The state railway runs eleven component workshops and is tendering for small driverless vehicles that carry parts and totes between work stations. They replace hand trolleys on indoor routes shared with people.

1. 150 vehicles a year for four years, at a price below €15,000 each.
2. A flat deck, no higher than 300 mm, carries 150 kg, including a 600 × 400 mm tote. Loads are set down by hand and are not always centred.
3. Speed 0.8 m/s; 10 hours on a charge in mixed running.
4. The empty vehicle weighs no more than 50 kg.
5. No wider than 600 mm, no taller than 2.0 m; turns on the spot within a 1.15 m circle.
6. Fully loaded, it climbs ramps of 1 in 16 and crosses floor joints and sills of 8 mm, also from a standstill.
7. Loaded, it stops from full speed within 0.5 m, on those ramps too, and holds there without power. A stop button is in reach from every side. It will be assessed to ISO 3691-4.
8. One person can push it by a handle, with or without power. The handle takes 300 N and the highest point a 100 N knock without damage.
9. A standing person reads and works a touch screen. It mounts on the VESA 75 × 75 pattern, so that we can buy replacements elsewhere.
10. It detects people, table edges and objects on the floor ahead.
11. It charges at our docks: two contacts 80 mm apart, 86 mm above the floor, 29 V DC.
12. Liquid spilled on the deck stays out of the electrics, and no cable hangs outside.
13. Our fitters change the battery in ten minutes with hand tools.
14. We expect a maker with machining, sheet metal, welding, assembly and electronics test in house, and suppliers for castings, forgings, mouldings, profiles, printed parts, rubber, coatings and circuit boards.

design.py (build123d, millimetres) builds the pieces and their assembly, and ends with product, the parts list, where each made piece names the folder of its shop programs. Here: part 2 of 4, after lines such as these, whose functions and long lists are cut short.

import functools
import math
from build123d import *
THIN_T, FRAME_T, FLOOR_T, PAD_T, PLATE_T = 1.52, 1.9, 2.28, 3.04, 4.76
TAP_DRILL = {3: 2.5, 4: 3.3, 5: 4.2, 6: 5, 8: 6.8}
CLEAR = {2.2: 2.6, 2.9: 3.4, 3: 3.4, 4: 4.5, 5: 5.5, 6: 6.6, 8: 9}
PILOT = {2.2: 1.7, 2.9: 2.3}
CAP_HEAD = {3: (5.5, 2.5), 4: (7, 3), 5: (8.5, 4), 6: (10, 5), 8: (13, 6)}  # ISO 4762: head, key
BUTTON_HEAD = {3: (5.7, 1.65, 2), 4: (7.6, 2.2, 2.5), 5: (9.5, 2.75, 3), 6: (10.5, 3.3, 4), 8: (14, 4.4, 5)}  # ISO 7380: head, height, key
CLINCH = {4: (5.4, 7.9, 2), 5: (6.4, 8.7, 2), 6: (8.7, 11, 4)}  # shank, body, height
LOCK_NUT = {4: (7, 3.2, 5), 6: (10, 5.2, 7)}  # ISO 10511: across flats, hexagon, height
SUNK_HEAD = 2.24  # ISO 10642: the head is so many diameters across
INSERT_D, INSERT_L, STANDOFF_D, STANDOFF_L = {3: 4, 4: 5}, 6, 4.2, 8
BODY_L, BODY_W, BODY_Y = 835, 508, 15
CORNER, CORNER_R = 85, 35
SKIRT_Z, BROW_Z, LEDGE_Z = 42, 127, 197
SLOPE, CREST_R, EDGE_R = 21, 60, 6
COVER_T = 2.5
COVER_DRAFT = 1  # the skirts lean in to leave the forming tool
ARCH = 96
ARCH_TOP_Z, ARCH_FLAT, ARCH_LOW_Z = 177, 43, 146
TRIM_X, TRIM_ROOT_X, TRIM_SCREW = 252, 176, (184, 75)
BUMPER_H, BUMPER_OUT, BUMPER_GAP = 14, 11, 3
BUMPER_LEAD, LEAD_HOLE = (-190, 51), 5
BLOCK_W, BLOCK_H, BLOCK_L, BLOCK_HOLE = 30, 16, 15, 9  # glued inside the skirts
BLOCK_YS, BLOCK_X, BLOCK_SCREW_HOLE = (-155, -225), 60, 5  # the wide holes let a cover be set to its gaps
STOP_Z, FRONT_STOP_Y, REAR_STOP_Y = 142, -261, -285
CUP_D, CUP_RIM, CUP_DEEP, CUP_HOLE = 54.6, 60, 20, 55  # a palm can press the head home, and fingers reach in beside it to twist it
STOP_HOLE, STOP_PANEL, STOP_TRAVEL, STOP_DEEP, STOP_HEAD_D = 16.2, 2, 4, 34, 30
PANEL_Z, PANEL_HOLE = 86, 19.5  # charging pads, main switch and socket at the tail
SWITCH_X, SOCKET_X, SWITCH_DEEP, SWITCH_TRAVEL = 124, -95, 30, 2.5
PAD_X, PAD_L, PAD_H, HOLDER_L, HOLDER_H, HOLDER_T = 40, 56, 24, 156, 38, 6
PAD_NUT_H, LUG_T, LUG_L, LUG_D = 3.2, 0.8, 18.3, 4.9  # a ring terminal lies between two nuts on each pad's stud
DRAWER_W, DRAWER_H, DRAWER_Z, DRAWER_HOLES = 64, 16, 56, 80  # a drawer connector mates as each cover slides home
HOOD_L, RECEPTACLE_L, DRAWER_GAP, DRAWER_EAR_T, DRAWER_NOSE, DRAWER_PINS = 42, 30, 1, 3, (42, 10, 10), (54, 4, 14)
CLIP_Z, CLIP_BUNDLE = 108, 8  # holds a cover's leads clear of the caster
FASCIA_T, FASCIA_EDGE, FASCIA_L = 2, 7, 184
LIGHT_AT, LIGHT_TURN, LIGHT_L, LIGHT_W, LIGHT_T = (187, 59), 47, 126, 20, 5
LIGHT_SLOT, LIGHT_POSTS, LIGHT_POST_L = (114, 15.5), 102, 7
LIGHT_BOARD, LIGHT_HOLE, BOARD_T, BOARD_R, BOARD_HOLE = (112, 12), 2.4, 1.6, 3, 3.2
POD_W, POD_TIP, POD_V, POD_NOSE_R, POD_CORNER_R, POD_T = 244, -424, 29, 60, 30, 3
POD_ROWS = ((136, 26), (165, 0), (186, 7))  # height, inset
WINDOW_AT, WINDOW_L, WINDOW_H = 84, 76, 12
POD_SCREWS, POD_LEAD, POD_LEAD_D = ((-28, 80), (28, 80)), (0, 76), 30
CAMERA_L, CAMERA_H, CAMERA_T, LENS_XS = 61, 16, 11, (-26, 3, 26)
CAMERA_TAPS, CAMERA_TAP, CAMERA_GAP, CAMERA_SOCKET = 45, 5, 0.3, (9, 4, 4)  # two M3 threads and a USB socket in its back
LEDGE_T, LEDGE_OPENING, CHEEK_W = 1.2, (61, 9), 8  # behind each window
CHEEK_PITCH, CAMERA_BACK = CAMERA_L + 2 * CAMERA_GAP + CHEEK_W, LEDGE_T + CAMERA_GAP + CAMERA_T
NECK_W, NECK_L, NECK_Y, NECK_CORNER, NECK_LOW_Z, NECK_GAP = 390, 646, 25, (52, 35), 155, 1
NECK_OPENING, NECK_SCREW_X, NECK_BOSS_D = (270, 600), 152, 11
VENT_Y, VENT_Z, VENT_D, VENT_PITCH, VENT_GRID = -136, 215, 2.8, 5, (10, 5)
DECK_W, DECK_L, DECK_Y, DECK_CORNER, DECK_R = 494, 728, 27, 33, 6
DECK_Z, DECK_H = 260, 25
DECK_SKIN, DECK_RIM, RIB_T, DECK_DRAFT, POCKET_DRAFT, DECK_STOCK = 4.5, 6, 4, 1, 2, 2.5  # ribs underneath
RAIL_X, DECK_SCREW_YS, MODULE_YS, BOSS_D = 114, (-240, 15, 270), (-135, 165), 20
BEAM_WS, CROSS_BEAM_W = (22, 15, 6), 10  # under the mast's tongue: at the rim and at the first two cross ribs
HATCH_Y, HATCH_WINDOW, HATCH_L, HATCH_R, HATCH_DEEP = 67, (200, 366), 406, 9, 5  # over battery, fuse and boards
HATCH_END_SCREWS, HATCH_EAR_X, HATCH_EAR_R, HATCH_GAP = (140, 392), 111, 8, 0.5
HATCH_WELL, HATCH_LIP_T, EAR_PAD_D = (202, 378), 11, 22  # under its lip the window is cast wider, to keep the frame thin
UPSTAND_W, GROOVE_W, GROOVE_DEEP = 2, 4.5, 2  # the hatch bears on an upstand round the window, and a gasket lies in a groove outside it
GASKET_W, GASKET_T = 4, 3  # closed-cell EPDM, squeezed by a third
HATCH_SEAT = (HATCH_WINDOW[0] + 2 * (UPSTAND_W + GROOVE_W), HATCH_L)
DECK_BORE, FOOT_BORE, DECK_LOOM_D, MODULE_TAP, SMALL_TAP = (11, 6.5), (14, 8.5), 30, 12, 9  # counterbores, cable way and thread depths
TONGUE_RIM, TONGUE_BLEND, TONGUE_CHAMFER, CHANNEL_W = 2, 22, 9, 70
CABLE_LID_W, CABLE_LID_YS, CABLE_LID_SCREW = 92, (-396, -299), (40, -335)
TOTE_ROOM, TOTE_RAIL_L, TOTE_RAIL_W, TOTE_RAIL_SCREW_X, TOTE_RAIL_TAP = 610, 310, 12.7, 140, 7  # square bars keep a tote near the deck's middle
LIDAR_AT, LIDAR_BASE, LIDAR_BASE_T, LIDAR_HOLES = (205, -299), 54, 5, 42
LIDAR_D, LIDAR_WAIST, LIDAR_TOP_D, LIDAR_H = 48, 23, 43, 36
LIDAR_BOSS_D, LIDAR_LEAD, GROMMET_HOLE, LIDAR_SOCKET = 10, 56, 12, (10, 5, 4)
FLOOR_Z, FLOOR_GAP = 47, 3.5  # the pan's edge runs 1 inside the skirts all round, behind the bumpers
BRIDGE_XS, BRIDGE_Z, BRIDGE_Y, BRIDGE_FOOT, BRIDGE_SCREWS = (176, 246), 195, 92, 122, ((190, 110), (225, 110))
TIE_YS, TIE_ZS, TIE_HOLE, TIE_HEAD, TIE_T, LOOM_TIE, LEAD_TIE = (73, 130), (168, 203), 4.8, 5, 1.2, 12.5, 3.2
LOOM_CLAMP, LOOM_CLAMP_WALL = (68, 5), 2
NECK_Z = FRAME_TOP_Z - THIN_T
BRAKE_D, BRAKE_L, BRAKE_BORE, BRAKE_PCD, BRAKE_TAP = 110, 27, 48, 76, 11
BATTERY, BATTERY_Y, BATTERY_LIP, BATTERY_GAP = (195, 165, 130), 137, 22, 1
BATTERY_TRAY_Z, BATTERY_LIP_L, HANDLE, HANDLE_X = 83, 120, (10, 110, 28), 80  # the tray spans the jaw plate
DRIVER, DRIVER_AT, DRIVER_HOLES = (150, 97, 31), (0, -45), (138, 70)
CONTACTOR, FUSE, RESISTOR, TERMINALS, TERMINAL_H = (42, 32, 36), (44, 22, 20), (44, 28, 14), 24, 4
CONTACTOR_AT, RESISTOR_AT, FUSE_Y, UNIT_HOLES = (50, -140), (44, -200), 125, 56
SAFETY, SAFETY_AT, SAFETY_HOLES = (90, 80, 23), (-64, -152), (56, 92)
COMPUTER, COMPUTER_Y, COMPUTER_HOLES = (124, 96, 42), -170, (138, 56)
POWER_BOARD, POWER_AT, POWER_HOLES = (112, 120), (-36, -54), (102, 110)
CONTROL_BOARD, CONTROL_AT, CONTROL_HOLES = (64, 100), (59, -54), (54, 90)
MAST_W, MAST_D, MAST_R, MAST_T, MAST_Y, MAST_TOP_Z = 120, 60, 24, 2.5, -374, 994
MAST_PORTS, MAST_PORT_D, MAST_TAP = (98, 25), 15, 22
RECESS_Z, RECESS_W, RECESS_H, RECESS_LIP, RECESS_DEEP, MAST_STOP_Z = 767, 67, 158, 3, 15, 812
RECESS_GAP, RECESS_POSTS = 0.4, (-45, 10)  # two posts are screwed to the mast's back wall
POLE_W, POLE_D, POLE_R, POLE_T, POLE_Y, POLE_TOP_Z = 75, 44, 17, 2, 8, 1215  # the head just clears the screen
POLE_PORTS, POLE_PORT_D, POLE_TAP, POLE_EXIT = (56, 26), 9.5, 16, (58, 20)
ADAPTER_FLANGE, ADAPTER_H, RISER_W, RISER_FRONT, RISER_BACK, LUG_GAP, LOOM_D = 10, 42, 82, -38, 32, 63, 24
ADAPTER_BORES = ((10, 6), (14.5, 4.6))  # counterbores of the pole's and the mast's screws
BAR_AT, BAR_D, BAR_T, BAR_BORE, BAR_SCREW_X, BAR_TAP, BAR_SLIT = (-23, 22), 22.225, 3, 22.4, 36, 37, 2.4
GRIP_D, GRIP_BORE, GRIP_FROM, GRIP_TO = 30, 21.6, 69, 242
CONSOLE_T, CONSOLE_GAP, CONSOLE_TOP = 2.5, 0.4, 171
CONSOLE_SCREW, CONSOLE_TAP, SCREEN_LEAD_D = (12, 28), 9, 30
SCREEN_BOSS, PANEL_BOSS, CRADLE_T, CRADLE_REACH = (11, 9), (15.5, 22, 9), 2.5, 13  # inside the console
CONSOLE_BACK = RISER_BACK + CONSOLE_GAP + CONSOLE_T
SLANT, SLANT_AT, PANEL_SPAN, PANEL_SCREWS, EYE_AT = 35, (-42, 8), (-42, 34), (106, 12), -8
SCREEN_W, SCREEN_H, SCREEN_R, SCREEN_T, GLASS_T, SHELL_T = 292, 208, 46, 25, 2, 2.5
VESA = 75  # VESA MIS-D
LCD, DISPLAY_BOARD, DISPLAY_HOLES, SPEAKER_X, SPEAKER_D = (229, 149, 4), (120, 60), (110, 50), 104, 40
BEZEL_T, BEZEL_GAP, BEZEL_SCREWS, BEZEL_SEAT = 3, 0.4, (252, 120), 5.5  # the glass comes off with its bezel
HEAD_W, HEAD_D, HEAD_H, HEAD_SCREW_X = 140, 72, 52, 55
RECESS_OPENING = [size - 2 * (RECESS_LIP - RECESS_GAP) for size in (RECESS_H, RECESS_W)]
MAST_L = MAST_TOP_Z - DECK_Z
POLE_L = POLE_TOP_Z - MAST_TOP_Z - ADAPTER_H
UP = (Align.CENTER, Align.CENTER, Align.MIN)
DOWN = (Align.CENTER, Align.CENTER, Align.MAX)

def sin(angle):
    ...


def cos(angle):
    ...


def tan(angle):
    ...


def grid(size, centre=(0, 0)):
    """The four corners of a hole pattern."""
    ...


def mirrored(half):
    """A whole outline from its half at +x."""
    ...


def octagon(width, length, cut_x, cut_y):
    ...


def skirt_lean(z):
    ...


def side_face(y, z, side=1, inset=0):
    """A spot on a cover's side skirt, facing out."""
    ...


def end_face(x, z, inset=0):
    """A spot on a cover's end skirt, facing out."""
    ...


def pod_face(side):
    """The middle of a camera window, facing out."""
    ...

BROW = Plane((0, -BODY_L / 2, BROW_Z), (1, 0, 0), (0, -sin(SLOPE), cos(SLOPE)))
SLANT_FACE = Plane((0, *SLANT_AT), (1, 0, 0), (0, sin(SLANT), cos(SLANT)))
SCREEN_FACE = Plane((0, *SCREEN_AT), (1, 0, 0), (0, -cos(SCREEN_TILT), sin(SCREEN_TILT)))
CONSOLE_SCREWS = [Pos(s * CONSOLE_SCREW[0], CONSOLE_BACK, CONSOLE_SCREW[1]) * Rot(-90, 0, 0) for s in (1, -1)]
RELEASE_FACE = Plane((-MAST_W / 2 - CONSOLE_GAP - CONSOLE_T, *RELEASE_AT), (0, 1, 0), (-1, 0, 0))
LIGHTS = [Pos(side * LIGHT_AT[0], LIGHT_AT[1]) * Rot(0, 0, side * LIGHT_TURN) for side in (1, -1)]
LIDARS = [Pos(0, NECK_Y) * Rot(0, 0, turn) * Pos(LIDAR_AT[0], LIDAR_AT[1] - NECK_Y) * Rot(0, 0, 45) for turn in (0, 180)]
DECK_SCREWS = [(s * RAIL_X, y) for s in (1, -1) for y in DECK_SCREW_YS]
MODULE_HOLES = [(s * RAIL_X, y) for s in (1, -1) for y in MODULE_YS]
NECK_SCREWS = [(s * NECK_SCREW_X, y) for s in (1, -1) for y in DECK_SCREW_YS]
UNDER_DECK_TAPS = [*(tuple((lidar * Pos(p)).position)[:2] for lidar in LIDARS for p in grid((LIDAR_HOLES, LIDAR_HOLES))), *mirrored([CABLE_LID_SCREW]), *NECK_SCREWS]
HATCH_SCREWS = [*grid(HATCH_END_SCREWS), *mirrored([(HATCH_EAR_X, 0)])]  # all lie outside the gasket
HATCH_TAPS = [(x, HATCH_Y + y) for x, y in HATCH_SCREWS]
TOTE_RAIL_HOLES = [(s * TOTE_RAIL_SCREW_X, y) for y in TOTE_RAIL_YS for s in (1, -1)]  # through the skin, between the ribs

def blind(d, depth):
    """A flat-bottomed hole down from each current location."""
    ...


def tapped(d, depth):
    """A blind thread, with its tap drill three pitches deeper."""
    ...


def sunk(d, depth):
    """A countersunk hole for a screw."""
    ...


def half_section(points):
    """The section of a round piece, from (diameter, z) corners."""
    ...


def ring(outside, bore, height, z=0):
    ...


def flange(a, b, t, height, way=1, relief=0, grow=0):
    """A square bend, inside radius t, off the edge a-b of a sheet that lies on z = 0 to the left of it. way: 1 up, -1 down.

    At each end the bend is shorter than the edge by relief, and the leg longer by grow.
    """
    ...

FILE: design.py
# Covers; each is drawn with its end toward -y

def body_plan(inset):
    with BuildSketch() as plan:
        Polygon(*octagon(BODY_W - 2 * inset, BODY_L - 2 * inset, *[CORNER - inset * (2 - math.sqrt(2))] * 2), align=None)
        fillet(plan.vertices(), CORNER_R - inset)
    return plan.sketch


@functools.cache
def body_skin(inset, foot):
    """The body's solid, inset from its outside, from the height foot up."""
    end, top = BODY_L / 2 + 10, LEDGE_Z - inset
    low = BROW_Z - inset / cos(SLOPE) - 10 * tan(SLOPE)
    with BuildPart() as skin:
        extrude(body_plan(inset + skirt_lean(foot)).moved(Pos(0, 0, foot)), LEDGE_Z, dir=(0, 0, 1), taper=COVER_DRAFT)
        with BuildSketch(Plane.YZ) as side:
            Polygon(*mirrored([(end, 0), (end, low), (end - (top - low) / tan(SLOPE), top)]), align=None)
            fillet(side.vertices().group_by(Axis.Y)[-1], CREST_R - inset)
        extrude(amount=BODY_W, both=True, mode=Mode.INTERSECT)
        roof = Shell([f for f in skin.faces() if f.normal_at().Z > 0.5])
        fillet([e for e in roof.edges() if sum(e in f.edges() for f in roof.faces()) == 1], EDGE_R - inset)
    return skin.part


def neck_plan(grow=0):
    with BuildSketch() as plan:
        Polygon(*octagon(NECK_W, NECK_L, *NECK_CORNER), align=None)
        if grow:
            offset(amount=grow, kind=Kind.INTERSECTION)
    return plan.sketch


def neck_opening(way):
    """The cut-out round the neck in the front (1) or the rear (-1) cover."""
    with BuildSketch() as opening:
        with Locations((0, way * (NECK_Y - BODY_Y))):
            add(neck_plan(NECK_GAP))
        fillet(opening.vertices(), 6.5)
    return opening.sketch


def cover_shell(way, stop_y):
    with BuildPart() as cover:
        add(body_skin(0, SKIRT_Z))
        add(body_skin(COVER_T, SKIRT_Z - 10), mode=Mode.SUBTRACT)
        split(bisect_by=Plane.XZ.offset(ARCH + way * BODY_Y), keep=Keep.TOP)
        extrude(neck_opening(way).moved(Pos(0, 0, BROW_Z)), LEDGE_Z, dir=(0, 0, 1), mode=Mode.SUBTRACT)
        for spot, d in (((stop_y, STOP_Z), CUP_HOLE), (BUMPER_LEAD, LEAD_HOLE)):
            with Locations(side_face(*spot)):
                Hole(d / 2, 2 * COVER_T)
    return cover.part


def light_slots():
    """The openings under the lenses, seen from above."""
    with BuildSketch() as slots:
        for light in LIGHTS:
            middle, along = ((BROW.location * light * Pos(x, 0, -COVER_T / 2)).position for x in (0, 1))
            with Locations((middle.X, middle.Y)):
                SlotOverall(*LIGHT_SLOT, rotation=math.degrees(math.atan2(along.Y - middle.Y, along.X - middle.X)))
    return slots.sketch


def make_front_cover():
    with BuildPart() as cover:
        add(cover_shell(1, FRONT_STOP_Y))
        extrude(light_slots().moved(Pos(0, 0, LEDGE_Z)), LEDGE_Z - BROW_Z, dir=(0, 0, -1), mode=Mode.SUBTRACT)
        with BuildSketch(BROW):
            with Locations(*POD_SCREWS):
                Circle(CLEAR[2.9] / 2)
            with Locations(POD_LEAD):
                Circle(POD_LEAD_D / 2)
        extrude(amount=COVER_T + 1, both=True, mode=Mode.SUBTRACT)
    return cover.part


def make_rear_cover():
    with BuildPart() as cover:
        add(cover_shell(-1, REAR_STOP_Y))
        for xs, d in (((SWITCH_X, SOCKET_X), PANEL_HOLE), ((PAD_X, -PAD_X), CLEAR[4])):
            with Locations(*(end_face(x, PANEL_Z) for x in xs)):
                Hole(d / 2, 2 * COVER_T)
    return cover.part


def block_bar(width):
    """Its back leans with the skirt."""
    with BuildPart() as bar:
        with BuildSketch(Plane.YZ):
            Polygon((0, 0), (BLOCK_L, 0), (BLOCK_L, BLOCK_H), (BLOCK_H * tan(COVER_DRAFT), BLOCK_H), align=None)
        extrude(amount=width / 2, both=True)
    return bar.part


def make_cover_block():
    with BuildPart() as block:
        add(block_bar(BLOCK_W))
        with Locations((0, BLOCK_HOLE)):
            Hole(INSERT_D[4] / 2)
    return block.part


def make_plug_block():
    with BuildPart() as block:
        add(block_bar(2 * BLOCK_X + BLOCK_W))
        with Locations(*mirrored([(BLOCK_X, BLOCK_HOLE)])):
            Hole(INSERT_D[4] / 2)
        with Locations(*(Pos(s * DRAWER_HOLES / 2, BLOCK_L, DRAWER_Z - FLOOR_Z) * Rot(-90, 0, 0) for s in (1, -1))):
            Hole(PILOT[2.9] / 2)
    return block.part


def bumper(way):
    with BuildPart() as edge:
        extrude(body_plan(-BUMPER_OUT).moved(Pos(0, 0, SKIRT_Z)), BUMPER_H, dir=(0, 0, 1))
        fillet(edge.edges().filter_by(Axis.Z, reverse=True), 0.45 * BUMPER_H)
        add(body_skin(0, SKIRT_Z - 10), mode=Mode.SUBTRACT)
        split(bisect_by=Plane.XZ.offset(ARCH + BUMPER_GAP + way * BODY_Y), keep=Keep.TOP)
    return edge.part


def make_front_bumper():
    return bumper(1)


def make_rear_bumper():
    return bumper(-1)


def make_arch_trim():
    y, bend_x = ARCH - 0.5, TRIM_X - 2 * FRAME_T
    with BuildPart() as trim:
        with BuildSketch():
            Polygon((TRIM_ROOT_X, -y), (bend_x, -y), (bend_x, y), (TRIM_ROOT_X, y), align=None)
            with Locations(*((TRIM_SCREW[0], s * TRIM_SCREW[1]) for s in (1, -1))):
                Circle(CLEAR[4] / 2, mode=Mode.SUBTRACT)
        extrude(amount=FRAME_T)
        add(flange((bend_x, -y), (bend_x, y), FRAME_T, BRIDGE_Z + FRAME_T - ARCH_LOW_Z, way=-1))
        with BuildSketch(Plane.YZ.offset(TRIM_X)):
            Polygon(*mirrored([(y - 1.5, ARCH_LOW_Z - BRIDGE_Z), (ARCH_FLAT, ARCH_TOP_Z - BRIDGE_Z)]), align=None)
        extrude(amount=-FRAME_T, mode=Mode.SUBTRACT)
    return trim.part


def make_neck():
    corners = [(v.X, v.Y) for v in neck_plan(-2 * THIN_T).vertices().sort_by(lambda v: math.atan2(v.Y, v.X))]
    with BuildPart() as neck:
        with BuildSketch():
            Polygon(*corners, align=None)
            RectangleRounded(*NECK_OPENING, 8, mode=Mode.SUBTRACT)
            with Locations(*((x, y - NECK_Y) for x, y in NECK_SCREWS)):
                Circle(CLEAR[3] / 2, mode=Mode.SUBTRACT)
            with Locations(*(Pos(0, -NECK_Y) * lidar * Pos(0, LIDAR_LEAD) for lidar in LIDARS)):
                Circle(GROMMET_HOLE / 2, mode=Mode.SUBTRACT)
        extrude(amount=THIN_T)
        for a, b in zip(corners, corners[1:] + corners[:1]):
            add(flange(a, b, THIN_T, DECK_Z - DECK_H - NECK_LOW_Z, way=-1, relief=2, grow=0.35))
        with BuildSketch(Plane.YZ):
            with Locations((-NECK_Y, LEDGE_Z + 1.5 - NECK_Z)):  # over the bridges
                Rectangle(2 * ARCH + 2, LEDGE_Z - NECK_LOW_Z + 5, align=(Align.CENTER, Align.MAX))
            with Locations((VENT_Y - NECK_Y, VENT_Z - NECK_Z)):
                with GridLocations(VENT_PITCH, VENT_PITCH, *VENT_GRID):
                    Circle(VENT_D / 2)
        extrude(amount=NECK_W, both=True, mode=Mode.SUBTRACT)
    return neck.part


def make_fascia():
    def up_slope(y):
        return (y + BODY_L / 2) / cos(SLOPE)

    x, front = BODY_W / 2 - FASCIA_EDGE - 2, FASCIA_EDGE - BODY_L / 2
    cut = CORNER - 0.6 * FASCIA_EDGE
    neck_x, neck_y = NECK_W / 2 + NECK_GAP, NECK_Y - BODY_Y - NECK_L / 2 - NECK_GAP
    with BuildPart() as fascia:
        with BuildSketch() as plan:
            Polygon(*mirrored([(x - cut, up_slope(front)), (x, up_slope(front + cut)), (x, FASCIA_L), (neck_x, FASCIA_L),
                               (neck_x, up_slope(neck_y + NECK_CORNER[1])), (neck_x - NECK_CORNER[0], up_slope(neck_y))]), align=None)
            fillet([v for v in plan.vertices() if v.Y < up_slope(neck_y) - 1], CORNER_R - FASCIA_EDGE)
            with Locations(*LIGHTS):
                SlotOverall(LIGHT_L + 0.5, LIGHT_W + 0.5, mode=Mode.SUBTRACT)
            with Locations(*POD_SCREWS):
                Circle(CLEAR[2.9] / 2, mode=Mode.SUBTRACT)
            with Locations(POD_LEAD):
                Circle(POD_LEAD_D / 2, mode=Mode.SUBTRACT)
        extrude(amount=FASCIA_T)
    return fascia.part


def make_light_lens():
    with BuildPart() as lens:
        with BuildSketch():
            SlotOverall(LIGHT_L, LIGHT_W)
        extrude(amount=LIGHT_T)
        fillet(lens.edges().group_by(Axis.Z)[-1], 2.5)
        with GridLocations(LIGHT_POSTS, 0, 2, 1):
            Cylinder(3, LIGHT_POST_L, align=DOWN)
            Cylinder(PILOT[2.2] / 2, LIGHT_POST_L, align=DOWN, mode=Mode.SUBTRACT)
    return lens.part


def pod_skin(wall):
    back = NECK_Y - BODY_Y - NECK_L / 2 - NECK_GAP + 3 * wall
    with BuildPart() as skin:
        for z, inset in POD_ROWS:
            drop = wall if z == POD_ROWS[-1][0] else 0
            inset += (wall - drop * sin(math.degrees(math.atan2(POD_ROWS[2][1], POD_ROWS[2][0] - POD_ROWS[1][0])))) * 1.05
            x, tip = POD_W / 2 - inset, POD_TIP + inset / cos(POD_V)
            with BuildSketch(Plane.XY.offset(z - drop)) as row:
                Polygon(*mirrored([(0, tip), (x, tip + x * tan(POD_V)), (x, back)]), align=None)
                nose, corners, _ = row.vertices().group_by(Axis.Y)
                fillet(nose, POD_NOSE_R - inset)
                fillet([v for v in row.vertices() if abs(v.X) > x - 0.01 and v.Y < back - 0.01], POD_CORNER_R - inset)
        loft(ruled=True)
    return skin.part


def make_pod():
    seat = BROW.offset(FASCIA_T)
    with BuildPart() as pod:
        add(pod_skin(0))
        add(pod_skin(POD_T), mode=Mode.SUBTRACT)
        with BuildSketch(seat):
            with Locations(*POD_SCREWS):
                Circle(4.5)
        extrude(amount=40)
        split(bisect_by=Plane.XY.offset(POD_ROWS[-1][0]), keep=Keep.BOTTOM)
        split(bisect_by=seat, keep=Keep.TOP)
        with Locations(*(seat.location * Pos(p) * Rot(180, 0, 0) for p in POD_SCREWS)):
            blind(PILOT[2.9], 12)
        for face in (pod_face(1), pod_face(-1)):
            with Locations(face.offset(-POD_T)):  # a ledge for the window, and two cheeks that aim the camera
                with Locations((0, 0, 1)):
                    Box(WINDOW_L + 3, CAMERA_H, LEDGE_T + 1, align=DOWN)
                with GridLocations(CHEEK_PITCH, 0, 2, 1):
                    Box(CHEEK_W, CAMERA_H, CAMERA_BACK, align=DOWN)
                    with Locations(Pos(0, 0, -CAMERA_BACK) * Rot(180, 0, 0)):
                        blind(PILOT[2.2], 9)
            with BuildSketch(face):
                SlotOverall(WINDOW_L + 0.4, WINDOW_H + 0.4)
            extrude(amount=POD_T, both=True, mode=Mode.SUBTRACT)
            with BuildSketch(face.offset(-POD_T)):
                SlotOverall(*LEDGE_OPENING)
            extrude(amount=-LEDGE_T, mode=Mode.SUBTRACT)
    return pod.part


def camera_back_holes():
    """For a camera's two screws and its plug."""
    with BuildSketch() as holes:
        RectangleRounded(CAMERA_SOCKET[0] + 5, CAMERA_SOCKET[1] + 3, 2)
        with GridLocations(CAMERA_TAPS, 0, 2, 1):
            Circle(CLEAR[3] / 2)
    return holes.sketch


def make_camera_bracket():
    with BuildPart() as bracket:
        with BuildSketch():
            RectangleRounded(CHEEK_PITCH + CHEEK_W, CAMERA_H, 2)
            add(camera_back_holes(), mode=Mode.SUBTRACT)
            with GridLocations(CHEEK_PITCH, 0, 2, 1):
                Circle(CLEAR[2.2] / 2, mode=Mode.SUBTRACT)
        extrude(amount=THIN_T)
    return bracket.part


def make_pod_window():
    with BuildPart() as window:
        with BuildSketch():
            SlotOverall(WINDOW_L, WINDOW_H)
        extrude(amount=POD_T)
    return window.part


def make_stop_cup():
    with BuildPart() as cup:
        revolve(half_section([(CUP_D, 0), (CUP_RIM, 0), (CUP_RIM - 1, 1.2), (CUP_D - 1, 1.2), (CUP_D - 4, -2), (CUP_D - 6, -CUP_DEEP), (STOP_HOLE, -CUP_DEEP),
                              (STOP_HOLE, -CUP_DEEP - STOP_PANEL), (CUP_D - 2, -CUP_DEEP - STOP_PANEL), (CUP_D, -COVER_T - 1)]), Axis.Z)
    return cup.part


def make_pad_holder():
    with BuildPart() as holder:
        with BuildSketch():
            RectangleRounded(HOLDER_L, HOLDER_H, 8)
        extrude(amount=HOLDER_T)
        chamfer(holder.edges().group_by(Axis.Z)[-1], 2)
        with BuildSketch(Plane.XY.offset(HOLDER_T)):
            with GridLocations(2 * PAD_X, 0, 2, 1):
                RectangleRounded(PAD_L + 0.5, PAD_H + 0.5, 4)
        extrude(amount=-2, mode=Mode.SUBTRACT)
        with GridLocations(2 * PAD_X, 0, 2, 1):
            Hole(CLEAR[4] / 2)
    return holder.part


def make_charging_pad():
    with BuildPart() as pad:
        with BuildSketch():
            RectangleRounded(PAD_L, PAD_H, 4)
            Circle(4 / 2, mode=Mode.SUBTRACT)
        extrude(amount=PAD_T)
    return pad.part


# Deck; its underside is at z = 0

def deck_plan(rim=0):
    """The deck's outline with the mast's tongue, or with rim the room inside the rim."""
    front, tongue = DECK_Y - DECK_L / 2, MAST_W / 2 + TONGUE_RIM
    tip = MAST_Y - MAST_D / 2 - TONGUE_RIM
    with BuildSketch() as plan:
        with Locations((0, DECK_Y)):
            Polygon(*octagon(DECK_W - 2 * rim, DECK_L - 2 * rim, *[DECK_CORNER - rim * (2 - math.sqrt(2))] * 2), align=None)
        if not rim:
            fillet(plan.vertices(), DECK_R)
            Polygon(*mirrored([(tongue, tip), (tongue, front + 1)]), align=None)
            fillet(plan.vertices().group_by(Axis.Y)[0], MAST_R + TONGUE_RIM)
            fillet([v for v in plan.vertices() if abs(abs(v.X) - tongue) < 0.01 and abs(v.Y - front) < 0.01], TONGUE_BLEND)
    return plan.sketch


def round_window(grow):
    """An outline that lies so far outside the hatch's window."""
    with BuildSketch() as outline:
        RectangleRounded(*(size + 2 * grow for size in HATCH_WINDOW), HATCH_R + grow)
    return outline.sketch


def hatch_plan(inset=0):
    """The hatch's seat, with an ear for a screw on each side."""
    with BuildSketch() as plan:
        RectangleRounded(*(size - 2 * inset for size in HATCH_SEAT), HATCH_R - inset)
        SlotCenterToCenter(2 * HATCH_EAR_X, 2 * (HATCH_EAR_R - inset))
    return plan.sketch


def seal_band(width):
    """A band along the middle of the gasket's groove."""
    with BuildSketch() as band:
        add(round_window(UPSTAND_W + (GROOVE_W + width) / 2))
        add(round_window(UPSTAND_W + (GROOVE_W - width) / 2), mode=Mode.SUBTRACT)
    return band.sketch


def deck_pockets():
    front, tip = DECK_Y - DECK_L / 2, MAST_Y - LOOM_D + 4
    with BuildSketch() as pockets:
        add(deck_plan(DECK_RIM))
        Polygon(*mirrored([(CHANNEL_W / 2, tip), (CHANNEL_W / 2, front + 2 * DECK_RIM)]), align=None)
        with GridLocations(2 * RAIL_X, 0, 2, 1):
            Rectangle(RIB_T, 2 * DECK_L, mode=Mode.SUBTRACT)
        with Locations(*((0, y) for y in (*DECK_SCREW_YS, *MODULE_YS))):
            Rectangle(DECK_W, RIB_T, mode=Mode.SUBTRACT)
        for s in (1, -1):  # two tapered beams carry the mast's moment back to the cross ribs
            beam = [(0, front), *zip(BEAM_WS, (front, DECK_SCREW_YS[0], MODULE_YS[0])), (0, MODULE_YS[0])]
            Polygon(*[(s * (CHANNEL_W / 2 + x), y) for x, y in beam][::s], align=None, mode=Mode.SUBTRACT)
        with Locations((0, DECK_SCREW_YS[0])):
            Rectangle(2 * RAIL_X, CROSS_BEAM_W, mode=Mode.SUBTRACT)
        with Locations((0, HATCH_Y)):  # the frame round the hatch
            Rectangle(2 * RAIL_X, HATCH_SEAT[1] + 2 * RIB_T, mode=Mode.SUBTRACT)
        with Locations(*DECK_SCREWS, *MODULE_HOLES):
            Circle(BOSS_D / 2, mode=Mode.SUBTRACT)
        with Locations(*NECK_SCREWS):
            Circle(NECK_BOSS_D / 2, mode=Mode.SUBTRACT)
        with Locations(*(lidar * Pos(0, (LIDAR_BOSS_D - LIDAR_HOLES) / 2) for lidar in LIDARS)):  # a thick corner takes two of each lidar's screws
            Rectangle(3 * LIDAR_BASE, LIDAR_BASE, align=(Align.CENTER, Align.MAX), mode=Mode.SUBTRACT)
        fillet(pockets.vertices(), 4.5)
    return pockets.sketch


def deck_pocket(outline):
    with BuildPart() as pocket:
        extrude(outline.moved(Pos(0, 0, -DECK_STOCK)), DECK_H - DECK_SKIN + DECK_STOCK, taper=POCKET_DRAFT)
        fillet(pocket.edges().group_by(Axis.Z)[-1], 3)
    return pocket.part


def hatch_well():
    with BuildPart() as well:
        with BuildSketch(Plane.XY.offset(DECK_H - HATCH_LIP_T)):
            with Locations((0, HATCH_Y)):
                RectangleRounded(*HATCH_WELL, HATCH_R)
        extrude(amount=-DECK_H, taper=-POCKET_DRAFT)
        fillet(well.edges().group_by(Axis.Z)[-1], 2)
    return well.part


@functools.cache
def deck_casting(stock=0):
    """The deck as cast, with stock on top and underneath."""
    tip = MAST_Y - MAST_D / 2 - TONGUE_RIM
    with BuildPart() as casting:
        parting = deck_plan().moved(Pos(0, 0, DECK_H))
        extrude(parting, DECK_H + stock, dir=(0, 0, -1))
        draft([f for f in casting.faces() if abs(f.normal_at().Z) < 0.5], Plane.XY.offset(DECK_H), -DECK_DRAFT)
        if stock:
            extrude(parting, stock, dir=(0, 0, 1), taper=DECK_DRAFT)
        with BuildSketch(Plane.YZ):
            Polygon((tip - 1, TONGUE_CHAMFER + 1), (tip - 1, -5), (tip + TONGUE_CHAMFER + 5, -5), align=None)
        extrude(amount=MAST_W, both=True, mode=Mode.SUBTRACT)
        add([deck_pocket(outline) for outline in deck_pockets().faces()], mode=Mode.SUBTRACT)
        with Locations(*((s * HATCH_EAR_X, HATCH_Y, DECK_H - HATCH_DEEP - DECK_SKIN) for s in (1, -1))):
            Cone(EAR_PAD_D / 2, EAR_PAD_D / 2 + 2, HATCH_DEEP + 1, align=UP)
        with BuildSketch(Plane.XY.offset(DECK_H)):
            with Locations((0, HATCH_Y)):
                add(round_window(-DECK_STOCK))
        extrude(amount=DECK_H + 2 * DECK_STOCK, both=True, taper=-POCKET_DRAFT, mode=Mode.SUBTRACT)
        add(hatch_well(), mode=Mode.SUBTRACT)
        with Locations(*(lidar * Pos(s * LIDAR_HOLES / 2, LIDAR_HOLES / 2, -stock) for lidar in LIDARS for s in (1, -1))):
            Cone(LIDAR_BOSS_D / 2 - stock * tan(POCKET_DRAFT), LIDAR_BOSS_D / 2 + (DECK_H - 2) * tan(POCKET_DRAFT), DECK_H - 2 + stock, align=UP)
    return casting.part


def make_deck():
    under = Rot(180, 0, 0)
    with BuildPart() as deck:
        add(deck_casting())
        for outline, depth in ((round_window(0), DECK_H), (hatch_plan(), HATCH_DEEP), (seal_band(GROOVE_W), HATCH_DEEP + GROOVE_DEEP)):
            extrude(outline.moved(Pos(0, HATCH_Y, DECK_H)), depth, dir=(0, 0, -1), mode=Mode.SUBTRACT)
        with Locations(*((x, y, DECK_H - HATCH_DEEP) for x, y in HATCH_TAPS)):
            tapped(4, SMALL_TAP)
        with Locations(*((x, y, DECK_H) for x, y in DECK_SCREWS)):
            blind(*DECK_BORE)
            blind(CLEAR[6], DECK_H)
        with Locations(*((x, y, DECK_H) for x, y in MODULE_HOLES)):  # for top modules
            tapped(6, MODULE_TAP)
        with Locations(*((x, y, DECK_H) for x, y in TOTE_RAIL_HOLES)):
            blind(CLEAR[4], DECK_H)
        with Locations(*(Pos(p) * under for p in grid(MAST_PORTS, (0, MAST_Y)))):
            blind(*FOOT_BORE)
            blind(CLEAR[8], DECK_H)
        with Locations((0, MAST_Y, DECK_H)):
            blind(DECK_LOOM_D, DECK_H)
        with Locations(*(Pos(p) * under for p in UNDER_DECK_TAPS)):
            tapped(3, SMALL_TAP)
    return deck.part


def make_tote_rail():
    with BuildPart() as rail:
        Box(TOTE_RAIL_L, TOTE_RAIL_W, TOTE_RAIL_W, align=UP)
        chamfer(rail.edges().group_by(Axis.Z)[-1], 1)
        with Locations(*(Pos(s * TOTE_RAIL_SCREW_X, 0) * Rot(180, 0, 0) for s in (1, -1))):
            tapped(4, TOTE_RAIL_TAP)
    return rail.part


def hatch_blank():
    with BuildPart() as blank:
        with BuildSketch():
            add(hatch_plan(HATCH_GAP))
            with Locations((0, HATCH_L / 2 - HATCH_GAP)):  # a notch to prise it up by, outside the gasket
                RectangleRounded(16, 8, 3, mode=Mode.SUBTRACT)
        extrude(amount=PLATE_T)
    return blank.part


def make_deck_hatch():
    with BuildPart() as hatch:
        add(hatch_blank())
        with Locations(*((x, y, PLATE_T) for x, y in HATCH_SCREWS)):
            sunk(4, PLATE_T)
    return hatch.part

def make_hatch_gasket():
    with BuildPart() as gasket:
        extrude(seal_band(GASKET_W), GASKET_T)
    return gasket.part


def make_cable_lid():
    with BuildPart() as lid:
        with BuildSketch() as plan:
            Polygon(*mirrored([(CHANNEL_W / 2 + 3, CABLE_LID_YS[0]), (CHANNEL_W / 2 + 3, CABLE_LID_SCREW[1] - 14), (CABLE_LID_W / 2, CABLE_LID_SCREW[1] - 6), (CABLE_LID_W / 2, CABLE_LID_YS[1])]), align=None)
            fillet(plan.vertices(), 3)
            with Locations(*((s * CABLE_LID_SCREW[0], CABLE_LID_SCREW[1]) for s in (1, -1))):
                Circle(CLEAR[3] / 2, mode=Mode.SUBTRACT)
        extrude(amount=THIN_T)
    return lid.part


# Mast

def column_section(width, depth, radius, wall, ports, port_d, thread):
    """A hollow extrusion with four screw ports."""
    with BuildSketch() as room:
        RectangleRounded(width - 2 * wall, depth - 2 * wall, radius - wall)
        with GridLocations(*ports, 2, 2):
            Circle(port_d / 2, mode=Mode.SUBTRACT)
        offset(amount=-1.5)
        offset(amount=1.5)
    with BuildSketch() as section:
        RectangleRounded(width, depth, radius)
        add(room.sketch, mode=Mode.SUBTRACT)
        with GridLocations(*ports, 2, 2):
            Circle(TAP_DRILL[thread] / 2, mode=Mode.SUBTRACT)
    return section.sketch


def mast_section():
    return column_section(MAST_W, MAST_D, MAST_R, MAST_T, MAST_PORTS, MAST_PORT_D, 8)


def pole_section():
    return column_section(POLE_W, POLE_D, POLE_R, POLE_T, POLE_PORTS, POLE_PORT_D, 5)


def make_mast():
    with BuildPart() as mast:
        extrude(mast_section(), MAST_L)
        with Locations(Rot(180, 0, 0), Pos(0, 0, MAST_L)):
            with GridLocations(*MAST_PORTS, 2, 2):
                blind(8, MAST_TAP)
        with BuildSketch(Plane.XZ):
            with Locations((0, RECESS_Z - DECK_Z)):
                SlotOverall(*RECESS_OPENING, rotation=90)
        extrude(amount=MAST_D, mode=Mode.SUBTRACT)
        with Locations(*(Pos(0, MAST_D / 2, RECESS_Z - DECK_Z + z) * Rot(-90, 0, 0) for z in RECESS_POSTS)):
            sunk(3, MAST_T)
    return mast.part


def make_stop_recess():
    def oblong(inset, z):
        with BuildSketch(Plane.XY.offset(z)) as outline:
            SlotOverall(RECESS_H - 2 * inset, RECESS_W - 2 * inset, rotation=90)
        return outline.sketch

    with BuildPart() as recess:
        extrude(oblong(0, 0), 1.2)
        loft([oblong(RECESS_LIP, 0), oblong(RECESS_LIP, -MAST_T), oblong(RECESS_LIP + 7, -RECESS_DEEP - STOP_PANEL)], ruled=True)
        loft([oblong(RECESS_LIP + 1, 1.2), oblong(RECESS_LIP + 8.5, -RECESS_DEEP)], ruled=True, mode=Mode.SUBTRACT)
        with Locations((0, MAST_STOP_Z - RECESS_Z)):
            Hole(STOP_HOLE / 2)
        with Locations(*((0, y, MAST_T - MAST_D) for y in RECESS_POSTS)):
            Cylinder(5, MAST_D - MAST_T - RECESS_DEEP - STOP_PANEL, align=UP)
            Cylinder(INSERT_D[3] / 2, INSERT_L + 2, align=UP, mode=Mode.SUBTRACT)
    return recess.part


def riser_plan():
    """The block under the pole, with room for the camera between two lugs."""
    with BuildSketch() as plan:
        Polygon(*mirrored([(LUG_GAP / 2, BAR_AT[0]), (LUG_GAP / 2, RISER_FRONT), (RISER_W / 2, RISER_FRONT), (RISER_W / 2, RISER_BACK)]), align=None)
        fillet([v for v in plan.vertices() if v.Y > RISER_FRONT + 1], 6.5)
    return plan.sketch


def make_mast_adapter():
    with BuildPart() as adapter:
        with BuildSketch():
            RectangleRounded(MAST_W, MAST_D, MAST_R)
        extrude(amount=ADAPTER_FLANGE)
        extrude(riser_plan().moved(Pos(0, 0, ADAPTER_FLANGE)), ADAPTER_H - ADAPTER_FLANGE, dir=(0, 0, 1))
        with Locations(Pos(0, *BAR_AT) * Rot(0, 90, 0)):
            Hole(BAR_BORE / 2)
        with Locations((0, BAR_AT[0] - BAR_SLIT / 2, BAR_AT[1])):  # slit lugs pinch the handlebar
            Box(RISER_W, BAR_SLIT, ADAPTER_H, align=UP, mode=Mode.SUBTRACT)
        with Locations((0, POLE_Y)):
            Hole(LOOM_D / 2)
        with Locations(*(Pos(p) * Rot(180, 0, 0) for p in grid(POLE_PORTS, (0, POLE_Y)))):
            blind(*ADAPTER_BORES[0])
            blind(CLEAR[5], ADAPTER_H)
        with Locations(*((x, y, ADAPTER_FLANGE) for x, y in grid(MAST_PORTS))):
            blind(*ADAPTER_BORES[1])
            blind(CLEAR[8], ADAPTER_FLANGE)
        with Locations(*(Pos(s * BAR_SCREW_X, RISER_FRONT, BAR_AT[1]) * Rot(90, 0, 0) for s in (1, -1))):
            blind(CLEAR[5], BAR_AT[0] - RISER_FRONT)
            tapped(5, BAR_TAP)
        with Locations(*(Pos(s * CONSOLE_SCREW[0], RISER_BACK, CONSOLE_SCREW[1]) * Rot(-90, 0, 0) for s in (1, -1))):
            tapped(4, CONSOLE_TAP)
    return adapter.part


def make_pole():
    with BuildPart() as pole:
        extrude(pole_section(), POLE_L)
        with Locations(Rot(180, 0, 0), Pos(0, 0, POLE_L)):
            with GridLocations(*POLE_PORTS, 2, 2):
                blind(5, POLE_TAP)
        with Locations(Pos(0, -POLE_D / 2, POLE_EXIT[0]) * Rot(90, 0, 0)):  # for the screen's and the camera's cables
            blind(POLE_EXIT[1], 2 * POLE_T)
    return pole.part


def make_handlebar():
    with BuildPart() as bar:
        length = 2 * (GRIP_TO - GRIP_D / 2)
        add(ring(BAR_D, BAR_D - 2 * BAR_T, length, -length / 2))
        with Locations(*(Pos(0, 0, s * BAR_SCREW_X) * Rot(90, 0, 0) for s in (1, -1))):
            Hole(CLEAR[5] / 2)
    return bar.part


def make_grip():
    with BuildPart() as grip:
        Cylinder(GRIP_D / 2, GRIP_TO - GRIP_FROM, align=UP)
        fillet(grip.edges().group_by(Axis.Z)[-1], 0.45 * GRIP_D)
        chamfer(grip.edges().group_by(Axis.Z)[0], 1)
        Cylinder(GRIP_BORE / 2, GRIP_TO - GRIP_FROM - GRIP_D / 2, align=UP, mode=Mode.SUBTRACT)
    return grip.part


def console_skin(wall):
    """The console's solid, inset by wall and run on below its slanted rim."""
    grow = CONSOLE_GAP + CONSOLE_T - wall
    with BuildPart() as skin:
        with BuildSketch(Plane.XY.offset(-MAST_D)):
            with Locations((0, CONSOLE_BACK - wall)):
                RectangleRounded(MAST_W + 2 * grow, 4 * MAST_D, MAST_R + grow, align=(Align.CENTER, Align.MAX))
        extrude(amount=MAST_D + CONSOLE_TOP - wall)
        split(bisect_by=SCREEN_FACE.offset(-wall), keep=Keep.BOTTOM)
    return skin.part


def make_console():
    with BuildPart() as console:
        add(console_skin(0))
        split(bisect_by=SLANT_FACE, keep=Keep.TOP)
        with Locations(*(Pos(0, *BAR_AT) * Rot(0, s * 90, 0) * Pos(0, 0, MAST_W / 2) for s in (1, -1))):  # collars at the grips
            Cylinder(GRIP_D / 2, GRIP_FROM - 0.5 - MAST_W / 2, align=UP)
            Cylinder(BAR_D / 2 + 0.3, GRIP_FROM - MAST_W / 2, align=UP, mode=Mode.SUBTRACT)
        add(console_skin(CONSOLE_T), mode=Mode.SUBTRACT)
        with BuildSketch(Plane.XY.offset(CONSOLE_TOP)):
            with Locations((0, POLE_Y)):
                RectangleRounded(POLE_W + 2 * CONSOLE_GAP, POLE_D + 2 * CONSOLE_GAP, POLE_R + CONSOLE_GAP)
        extrude(amount=-CONSOLE_T, mode=Mode.SUBTRACT)
        with Locations(SCREEN_FACE):
            blind(SCREEN_LEAD_D, CONSOLE_T)
            with GridLocations(VESA, VESA, 2, 2):
                Cylinder(SCREEN_BOSS[0] / 2, SCREEN_BOSS[1], align=DOWN)
                blind(INSERT_D[4], SCREEN_BOSS[1])
        with Locations(SLANT_FACE.location * Pos(0, EYE_AT, CONSOLE_T)):  # bosses for the camera panel
            with GridLocations(PANEL_SCREWS[0], 0, 2, 1):
                Box(*PANEL_BOSS, align=UP)
            with GridLocations(*PANEL_SCREWS, 2, 2):
                Cylinder(PILOT[2.2] / 2, PANEL_BOSS[2], align=UP, mode=Mode.SUBTRACT)
        with Locations(*CONSOLE_SCREWS):
            Hole(CLEAR[4] / 2, 2 * CONSOLE_T)
        with Locations(RELEASE_FACE):
            blind(PANEL_HOLE, CONSOLE_T)
    return console.part


def make_camera_panel():
    with BuildPart() as panel:
        with BuildSketch():
            Polygon(*mirrored([(MAST_W / 2, y) for y in PANEL_SPAN]), align=None)
            with Locations(*((x, EYE_AT) for x in LENS_XS)):
                Circle(4.5, mode=Mode.SUBTRACT)
            with Locations(*grid(PANEL_SCREWS, (0, EYE_AT))):
                Circle(CLEAR[2.2] / 2, mode=Mode.SUBTRACT)
        extrude(amount=CONSOLE_T)
        with BuildSketch(Plane(SLANT_FACE.location.inverse())):  # notch round the mast
            RectangleRounded(MAST_W + 2 * CONSOLE_GAP, MAST_D + 2 * CONSOLE_GAP, MAST_R + CONSOLE_GAP)
        extrude(amount=MAST_D, both=True, mode=Mode.SUBTRACT)
        edge, back = EYE_AT - CAMERA_H / 2, CONSOLE_T + CAMERA_GAP + CAMERA_T
        with BuildSketch(Plane.YZ):  # the camera is screwed into the corner of a cradle
            Polygon((edge - CRADLE_T, CONSOLE_T), (edge, CONSOLE_T), (edge, back), (edge + CRADLE_REACH, back), (edge + CRADLE_REACH, back + CRADLE_T),
                    (edge - CRADLE_T, back + CRADLE_T), align=None)
        extrude(amount=CAMERA_L / 2, both=True)
        extrude(camera_back_holes().moved(Pos(0, EYE_AT, back)), CRADLE_T, mode=Mode.SUBTRACT)
    return panel.part


def make_screen_housing():
    with BuildPart() as housing:
        with BuildSketch():
            RectangleRounded(SCREEN_W, SCREEN_H, SCREEN_R)
        extrude(amount=SCREEN_T - BEZEL_GAP)
        fillet(housing.edges().group_by(Axis.Z)[0], 4)
        with BuildSketch(Plane.XY.offset(SHELL_T)):
            RectangleRounded(SCREEN_W - 8, SCREEN_H - 8, SCREEN_R - 4)
        extrude(amount=SCREEN_T, mode=Mode.SUBTRACT)
        with Locations((0, 0, SHELL_T)):
            with GridLocations(*DISPLAY_HOLES, 2, 2):
                Cylinder(3.5, 6, align=UP)
                Cylinder(PILOT[2.2] / 2, 6, align=UP, mode=Mode.SUBTRACT)
            with Locations((SPEAKER_X, 0)):
                add(ring(SPEAKER_D + 4.5, SPEAKER_D + 0.5, 3))
                with GridLocations(5, 5, 5, 5):
                    blind(3, SHELL_T)
            blind(SCREEN_LEAD_D, SHELL_T)
            with GridLocations(VESA, VESA, 2, 2):
                blind(CLEAR[4], SHELL_T)
        with GridLocations(*BEZEL_SCREWS, 2, 2):
            Cylinder(5.5, BEZEL_SEAT, align=UP)
            Cylinder(3.25, BEZEL_SEAT - SHELL_T, align=UP, mode=Mode.SUBTRACT)
            Hole(CLEAR[2.9] / 2)
    return housing.part


def make_screen_bezel():
    inset = 4 + BEZEL_GAP
    with BuildPart() as bezel:
        with BuildSketch(Plane.XY.offset(SCREEN_T)):
            RectangleRounded(SCREEN_W - 2 * inset, SCREEN_H - 2 * inset, SCREEN_R - inset)
            RectangleRounded(LCD[0] + 2, LCD[1] + 2, 1, mode=Mode.SUBTRACT)
        extrude(amount=-BEZEL_T)
        with Locations(*((x, y, BEZEL_SEAT) for x, y in grid(BEZEL_SCREWS))):
            Cylinder(4, SCREEN_T - BEZEL_SEAT, align=UP)
            Cylinder(PILOT[2.9] / 2, 10, align=UP, mode=Mode.SUBTRACT)
    return bezel.part


def make_head_seat():
    with BuildPart() as seat:
        with BuildSketch():
            SlotOverall(HEAD_W - 2 * SHELL_T - 0.6, HEAD_D - 2 * SHELL_T - 0.6)
            Circle(LOOM_D / 2, mode=Mode.SUBTRACT)
            with GridLocations(*POLE_PORTS, 2, 2):
                Circle(CLEAR[5] / 2, mode=Mode.SUBTRACT)
            with GridLocations(2 * HEAD_SCREW_X, 0, 2, 1):
                Circle(CLEAR[4] / 2, mode=Mode.SUBTRACT)
        extrude(amount=PLATE_T)
    return seat.part


def make_head_cover():
    with BuildPart() as cover:
        with BuildSketch():
            SlotOverall(HEAD_W, HEAD_D)
        extrude(amount=HEAD_H)
        fillet(cover.edges().group_by(Axis.Z)[-1], 1.5)
        with BuildSketch():
            SlotOverall(HEAD_W - 2 * SHELL_T, HEAD_D - 2 * SHELL_T)
        extrude(amount=HEAD_H - SHELL_T, mode=Mode.SUBTRACT)
        with Locations((0, 0, PLATE_T)):
            with GridLocations(2 * HEAD_SCREW_X, 0, 2, 1):
                Cylinder(5.5, HEAD_H - PLATE_T - 1, align=UP)
                Cylinder(INSERT_D[4] / 2, INSERT_L + 3, align=UP, mode=Mode.SUBTRACT)
        with Locations((0, 0, HEAD_H)):
            blind(16, SHELL_T)
            with GridLocations(LIDAR_HOLES, LIDAR_HOLES, 2, 2):
                Cylinder(4.5, INSERT_L + 4, align=DOWN)
                blind(INSERT_D[3], INSERT_L + 2)
    return cover.part


# Boards

def bare_board(size, holes, hole_d):
    with BuildPart() as board:
        with BuildSketch():
            RectangleRounded(*size, BOARD_R)
            with Locations(*holes):
                Circle(hole_d / 2, mode=Mode.SUBTRACT)
        extrude(amount=BOARD_T)
    return board.part


def make_power_board():
    return bare_board(POWER_BOARD, grid(POWER_HOLES), BOARD_HOLE)


def make_controller_board():
    return bare_board(CONTROL_BOARD, grid(CONTROL_HOLES), BOARD_HOLE)


def make_light_board():
    return bare_board(LIGHT_BOARD, [(s * LIGHT_POSTS / 2, 0) for s in (1, -1)], LIGHT_HOLE)


# Bought units, with their sockets

def sockets(ports):
    """A keyed socket at each (mouth, way out)."""
    with Locations(*(Plane(mouth, z_dir=way) for mouth, way in ports.values())):
        Box(10, 10, 5, align=DOWN)


BATTERY_PORTS = {name: ((x, y, BATTERY[2] + 4), (0, 0, 1)) for name, x, y in (
    ("plus", -55, 0), ("minus", 42, -60), ("logic", -54, -68), ("charge", -34, -68), ("can", 62, -68))}
DRIVER_PORTS = {**{name: ((x, y, 35), (0, 0, 1)) for name, x, y in (
    ("left phases", 50, 0), ("left encoder", 50, 20), ("right phases", -50, 20), ("right encoder", -50, 0),
    ("can in", 39, 40), ("can out", -30, -35), ("stop", 13, 35), ("plus", 50, -35))},
    "minus": ((42, 52.5, 20), (0, 1, 0)), "resistor": ((0, -52.5, 12), (0, -1, 0))}
SAFETY_PORTS = {name: ((x, y, SAFETY[2] + 4), (0, 0, 1)) for name, x, y in (("board", -40, 12), ("can", 34, 20))}
COMPUTER_PORTS = {**{name: ((17 * (i - 3), 42, 40), (0, 0, 1)) for i, name in enumerate(  # the deck's leads plug in on top, at the hatch
    ("rear lidar", "display", "antenna 1", "antenna 2", "head lidar", "floor camera", "front lidar"))},
    "left camera": ((8, -52, 14), (0, -1, 0)), "right camera": ((-8, -52, 14), (0, -1, 0)), "power": ((-66, 0, 28), (-1, 0, 0)), "controller": ((66, 0, 28), (1, 0, 0))}
BRAKE_PORT = ((-BRAKE_D / 2 - 4, 0, 8), (-1, 0, 0))


def make_battery():
    width, length, height = HANDLE
    with BuildPart() as pack:
        Box(*BATTERY, align=UP)
        fillet(pack.edges(), 4)
        with Locations(*((s * HANDLE_X, 0, BATTERY[2]) for s in (1, -1))):
            Box(width, length, height, align=UP)
            Box(width, length - 2 * width, height - 8, align=UP, mode=Mode.SUBTRACT)
        sockets(BATTERY_PORTS)
    return pack.part


def make_safety_controller():
    with BuildPart() as controller:
        Box(SAFETY[0], SAFETY_HOLES[1] + 12, 3, align=UP)
        Box(*SAFETY, align=UP)
        with GridLocations(*SAFETY_HOLES, 2, 2):
            Hole(CLEAR[4] / 2)
        sockets(SAFETY_PORTS)
    return controller.part


def drawer_nose(play=0):
    """The insert and two guide pins of a drawer connector, along y."""
    (width, height, length), (pitch, d, reach) = DRAWER_NOSE, DRAWER_PINS
    with BuildPart() as nose:
        with Locations(Rot(-90, 0, 0)):
            Box(width + play, height + play, length, align=UP)
            with GridLocations(pitch, 0, 2, 1):
                Cylinder((d + play) / 2, reach, align=UP)
    return nose.part


def make_cover_plug():
    with BuildPart() as plug:
        with Locations(Rot(-90, 0, 0)):
            Box(DRAWER_HOLES + 12, DRAWER_H, DRAWER_EAR_T, align=UP)
            Box(DRAWER_W, DRAWER_H, HOOD_L, align=UP)
            with GridLocations(DRAWER_HOLES, 0, 2, 1):
                Hole(CLEAR[2.9] / 2)
        add(drawer_nose().moved(Pos(0, HOOD_L)))
    return plug.part


def make_cover_receptacle():
    """Its insert floats in its case."""
    with BuildPart() as receptacle:
        with Locations((0, RECEPTACLE_L / 2)):
            Box(DRAWER_HOLES + 12, RECEPTACLE_L, 3, align=UP)
            Box(DRAWER_W, RECEPTACLE_L, DRAWER_Z + DRAWER_H / 2 - FLOOR_Z, align=UP)
            with GridLocations(DRAWER_HOLES, 0, 2, 1):
                Hole(CLEAR[4] / 2)
        add(drawer_nose(0.4).moved(Pos(0, 0, DRAWER_Z - FLOOR_Z)), mode=Mode.SUBTRACT)
    return receptacle.part


def make_servo_driver():
    with BuildPart() as driver:
        Box(*DRIVER[:2], 3, align=UP)
        Box(DRIVER[0] - 26, *DRIVER[1:], align=UP)
        with GridLocations(*DRIVER_HOLES, 2, 2):
            Hole(CLEAR[4] / 2)
        sockets(DRIVER_PORTS)
    return driver.part


def footed_unit(length, width, height):
    """A case on a foot with two holes and, on top, two terminals."""
    with BuildPart() as unit:
        with BuildSketch():
            RectangleRounded(UNIT_HOLES + 12, width, 4)
            with GridLocations(UNIT_HOLES, 0, 2, 1):
                Circle(CLEAR[4] / 2, mode=Mode.SUBTRACT)
        extrude(amount=3)
        Box(length, width, height, align=UP)
        with GridLocations(TERMINALS, 0, 2, 1):
            Cylinder(5, height + TERMINAL_H, align=UP)
    return unit.part


def make_contactor():
    return footed_unit(*CONTACTOR)


def make_fuse_holder():
    return footed_unit(*FUSE)


def make_brake_resistor():
    return footed_unit(*RESISTOR)


def make_computer():
    width, depth, height = COMPUTER
    with BuildPart() as computer:
        Box(COMPUTER_HOLES[0] + 12, depth - 20, 2, align=UP)
        Box(width, depth, height - 6, align=UP)
        with Locations((0, -8)):
            with GridLocations(8, 0, 15, 1):
                Box(2.5, depth - 20, height, align=UP)  # cooling fins
        with GridLocations(*COMPUTER_HOLES, 2, 2):
            Hole(CLEAR[4] / 2)
        sockets(COMPUTER_PORTS)
    return computer.part


def make_display_computer():
    with BuildPart() as board:
        add(bare_board(DISPLAY_BOARD, grid(DISPLAY_HOLES), CLEAR[2.2]))
        with Locations((-15, 0, BOARD_T)):
            Box(45, 35, 3, align=UP)  # shield
        with Locations((0, 0), (48, 0)):
            Box(12, 8, 3, align=DOWN)  # sockets
    return board.part


def make_cover_glass():
    with BuildPart() as glass:
        with BuildSketch():
            RectangleRounded(SCREEN_W - 1, SCREEN_H - 1, SCREEN_R - 0.5)
        extrude(amount=GLASS_T)
        chamfer(glass.edges().group_by(Axis.Z)[-1], 0.5)
    return glass.part


def make_display_panel():
    with BuildPart() as panel:
        Box(*LCD, align=DOWN)
    return panel.part


def make_speaker():
    with BuildPart() as speaker:
        revolve(half_section([(SPEAKER_D - 5, 0), (SPEAKER_D, 0), (SPEAKER_D, 1.5), (32.6, 3), (17, 3), (17, 5.5), (0, 5.5), (0, 2), (17, 2)]), Axis.Z)
    return speaker.part


def make_antenna():
    with BuildPart() as antenna:
        Box(46, 16, 1.5, align=UP)
    return antenna.part


def make_lidar():
    with BuildPart() as lidar:
        with BuildSketch():
            RectangleRounded(LIDAR_BASE, LIDAR_BASE, 6)
            with GridLocations(LIDAR_HOLES, LIDAR_HOLES, 2, 2):
                Circle(CLEAR[3] / 2, mode=Mode.SUBTRACT)
        extrude(amount=LIDAR_BASE_T)
        revolve(half_section([(0, 0), (LIDAR_D, 0), (LIDAR_D, LIDAR_WAIST), (LIDAR_TOP_D + 1, LIDAR_WAIST + 1), (LIDAR_TOP_D, LIDAR_H), (0, LIDAR_H)]), Axis.Z)
        fillet(lidar.edges().group_by(Axis.Z)[-1], 2.5)
        Box(*LIDAR_SOCKET, align=UP, mode=Mode.SUBTRACT)
    return lidar.part


def make_depth_camera():
    with BuildPart() as camera:
        Box(CAMERA_L, CAMERA_H, CAMERA_T, align=UP)
        fillet(camera.edges().filter_by(Axis.Z), 2)
        with Locations(*((x, 0) for x in LENS_XS)):
            Cylinder(3, 1.5, align=UP, mode=Mode.SUBTRACT)  # lenses and projector
        with Locations((0, 0, CAMERA_T)):
            Box(*CAMERA_SOCKET, align=DOWN, mode=Mode.SUBTRACT)
            with GridLocations(CAMERA_TAPS, 0, 2, 1):
                blind(3, CAMERA_TAP)
    return camera.part


def grommet(hole, bore, rim, panel):
    with BuildPart() as piece:
        revolve(half_section([(bore, -2), (rim - 2, -2), (rim, -1), (rim, 0), (hole, 0), (hole, panel), (rim, panel), (rim, panel + 1), (rim - 2, panel + 2), (bore, panel + 2)]), Axis.Z)
    return piece.part


def tie_rise(bundle):
    return TIE_HEAD + TIE_T + bundle / 2


def cable_tie(bundle):
    """Drawn shut round a bundle along y, with its split barb behind the sheet."""
    with BuildPart() as tie:
        revolve(half_section([(0, 0), (TIE_HOLE, 0), (TIE_HOLE, -FRAME_T), (TIE_HOLE + 1, -FRAME_T), (3, -7), (0, -7)]), Axis.Z)
        Box(1.8, 8, 7, align=DOWN, mode=Mode.SUBTRACT)
        Box(8, 7, TIE_HEAD + TIE_T / 2, align=UP)
        with Locations(Pos(0, 0, tie_rise(bundle)) * Rot(90, 0, 0)):
            add(ring(bundle + 2 * TIE_T, bundle, 3.6, -1.8))
    return tie.part


def make_loom_clamp():
    width, depth = LOOM_CLAMP
    with BuildPart() as clamp:
        with BuildSketch():
            RectangleRounded(width + 2 * LOOM_CLAMP_WALL, depth + 2 * LOOM_CLAMP_WALL, 1.5)
            Rectangle(width, depth, mode=Mode.SUBTRACT)
        extrude(amount=CROSS_BEAM_W / 2, both=True)
    return clamp.part


def make_cover_clip():
    """Drawn shut round a bundle along x."""
    with BuildPart() as clip:
        Box(19, 19, TIE_T, align=UP)
        Box(6, 7, 2.5 * TIE_T, align=UP)
        with Locations(Pos(0, 0, 3 * TIE_T + CLIP_BUNDLE / 2) * Rot(0, 90, 0)):
            add(ring(CLIP_BUNDLE + 2 * TIE_T, CLIP_BUNDLE, 6, -3))
    return clip.part


def make_ring_terminal():
    with BuildPart() as lug:
        with BuildSketch():
            Circle(8.5 / 2)
            Rectangle(3.4, LUG_L / 2, align=(Align.CENTER, Align.MIN))
            Circle(4.3 / 2, mode=Mode.SUBTRACT)
        extrude(amount=LUG_T)
        with Locations(Pos(0, LUG_L, 2) * Rot(90, 0, 0)):
            Cylinder(LUG_D / 2, 10.5, align=UP)  # barrel and sleeve
    return lug.part


def make_stop_body():
    with BuildPart() as body:
        revolve(half_section([(13.2, 5), (20, 5), (20, 0), (16, 0), (16, -STOP_DEEP + 6), (0, -STOP_DEEP + 6), (0, -STOP_TRAVEL), (13.2, -STOP_TRAVEL)]), Axis.Z)
        with Locations((0, 0, 6 - STOP_DEEP)):
            with GridLocations(7, 7, 2, 2):
                Box(2.8, 0.5, 6, align=DOWN)  # tabs of two NC contacts
    return body.part


def make_stop_head():
    with BuildPart() as head:
        revolve(half_section([(0, 0), (13.1, 0), (13.1, 13), (STOP_HEAD_D, 13), (STOP_HEAD_D, 27), (0, 27)]), Axis.Z)
        fillet(head.edges().group_by(Axis.Z)[-1], 4)
    return head.part


def panel_nut(thread, across, height):
    with BuildPart() as nut:
        with BuildSketch():
            RegularPolygon(across / 2, 6, major_radius=False)
            Circle(thread / 2, mode=Mode.SUBTRACT)
        extrude(amount=height)
    return nut.part


def make_switch_body():
    with BuildPart() as body:
        revolve(half_section([(0, -0.5 - SWITCH_TRAVEL), (14.6, -0.5 - SWITCH_TRAVEL), (14.6, 2), (20, 2), (22, 0.8), (22, 0), (19, 0), (19, -16),
                              (17, -16), (17, -SWITCH_DEEP), (0, -SWITCH_DEEP)]), Axis.Z)
    return body.part


def make_switch_cap():
    with BuildPart() as cap:
        revolve(half_section([(0, -0.5), (14.5, -0.5), (14.5, 2), (14, 2.3), (0, 2.3)]), Axis.Z)
    return cap.part


def make_charge_socket():
    with BuildPart() as socket:
        revolve(half_section([(0, -8), (16, -8), (16, 4), (22, 4), (24, 2), (24, 0), (19, 0), (19, -16), (17, -16), (17, -SWITCH_DEEP), (0, -SWITCH_DEEP)]), Axis.Z)
        with Locations((0, 0, -8)):  # plus, minus and a pilot, which the charger's plug bridges to minus
            Cylinder(6.5, 10, align=UP)
            with PolarLocations(3.7, 3, 90):
                Cylinder(1.3, 10, align=UP, mode=Mode.SUBTRACT)
    return socket.part


# Standard fasteners

def drive_socket(across_flats, top, depth):
    with BuildSketch(Plane.XY.offset(top)) as hexagon:
        RegularPolygon(across_flats / 2, 6, major_radius=False)
    extrude(hexagon.sketch, -depth, mode=Mode.SUBTRACT)


def cap_screw(d, length):
    head, key = CAP_HEAD[d]
    with BuildPart() as screw:
        revolve(half_section([(0, -length), (d, -length), (d, 0), (head, 0), (head, 0.9 * d), (head - 0.2 * d, d), (0, d)]), Axis.Z)
        drive_socket(key, d, 0.55 * d)
    return screw.part


def button_screw(d, length):
    head, height, key = BUTTON_HEAD[d]
    with BuildPart() as screw:
        revolve(half_section([(0, -length), (d, -length), (d, 0), (head, 0), (head, 0.2 * height), (0.8 * head, 0.7 * height), (1.25 * key, height), (0, height)]), Axis.Z)
        drive_socket(key, height, 0.6 * height)
    return screw.part


def sunk_screw(d, length):
    head = SUNK_HEAD * d
    with BuildPart() as screw:
        revolve(half_section([(0, -length), (d, -length), (d, (d - head) / 2), (head, 0), (0, 0)]), Axis.Z)
        drive_socket(BUTTON_HEAD[d][2], 0, 0.4 * d)
    return screw.part


def tapping_screw(d, length):
    head, height = 1.9 * d, 0.83 * d
    with BuildPart() as screw:
        revolve(half_section([(0, -length), (0.2 * d, -length), (d, 0.8 * d - length), (d, 0), (head, 0), (head, 0.55 * height), (0.65 * head, height), (0, height)]), Axis.Z)
        with Locations(Pos(0, 0, height), Pos(0, 0, height) * Rot(0, 0, 90)):
            Box(d, 0.25 * d, 0.5 * height, align=DOWN, mode=Mode.SUBTRACT)
    return screw.part


def clinch_nut(d):
    shank, body, height = CLINCH[d]
    with BuildPart() as nut:
        revolve(half_section([(d, -0.9), (shank, -0.9), (shank, 0), (body, 0), (body, height), (d, height)]), Axis.Z)
    return nut.part


def lock_nut(d):
    across, hexagon, height = LOCK_NUT[d]
    with BuildPart() as nut:
        add(panel_nut(d, across, hexagon))
        add(ring(0.9 * across, d, height - hexagon, hexagon))
    return nut.part
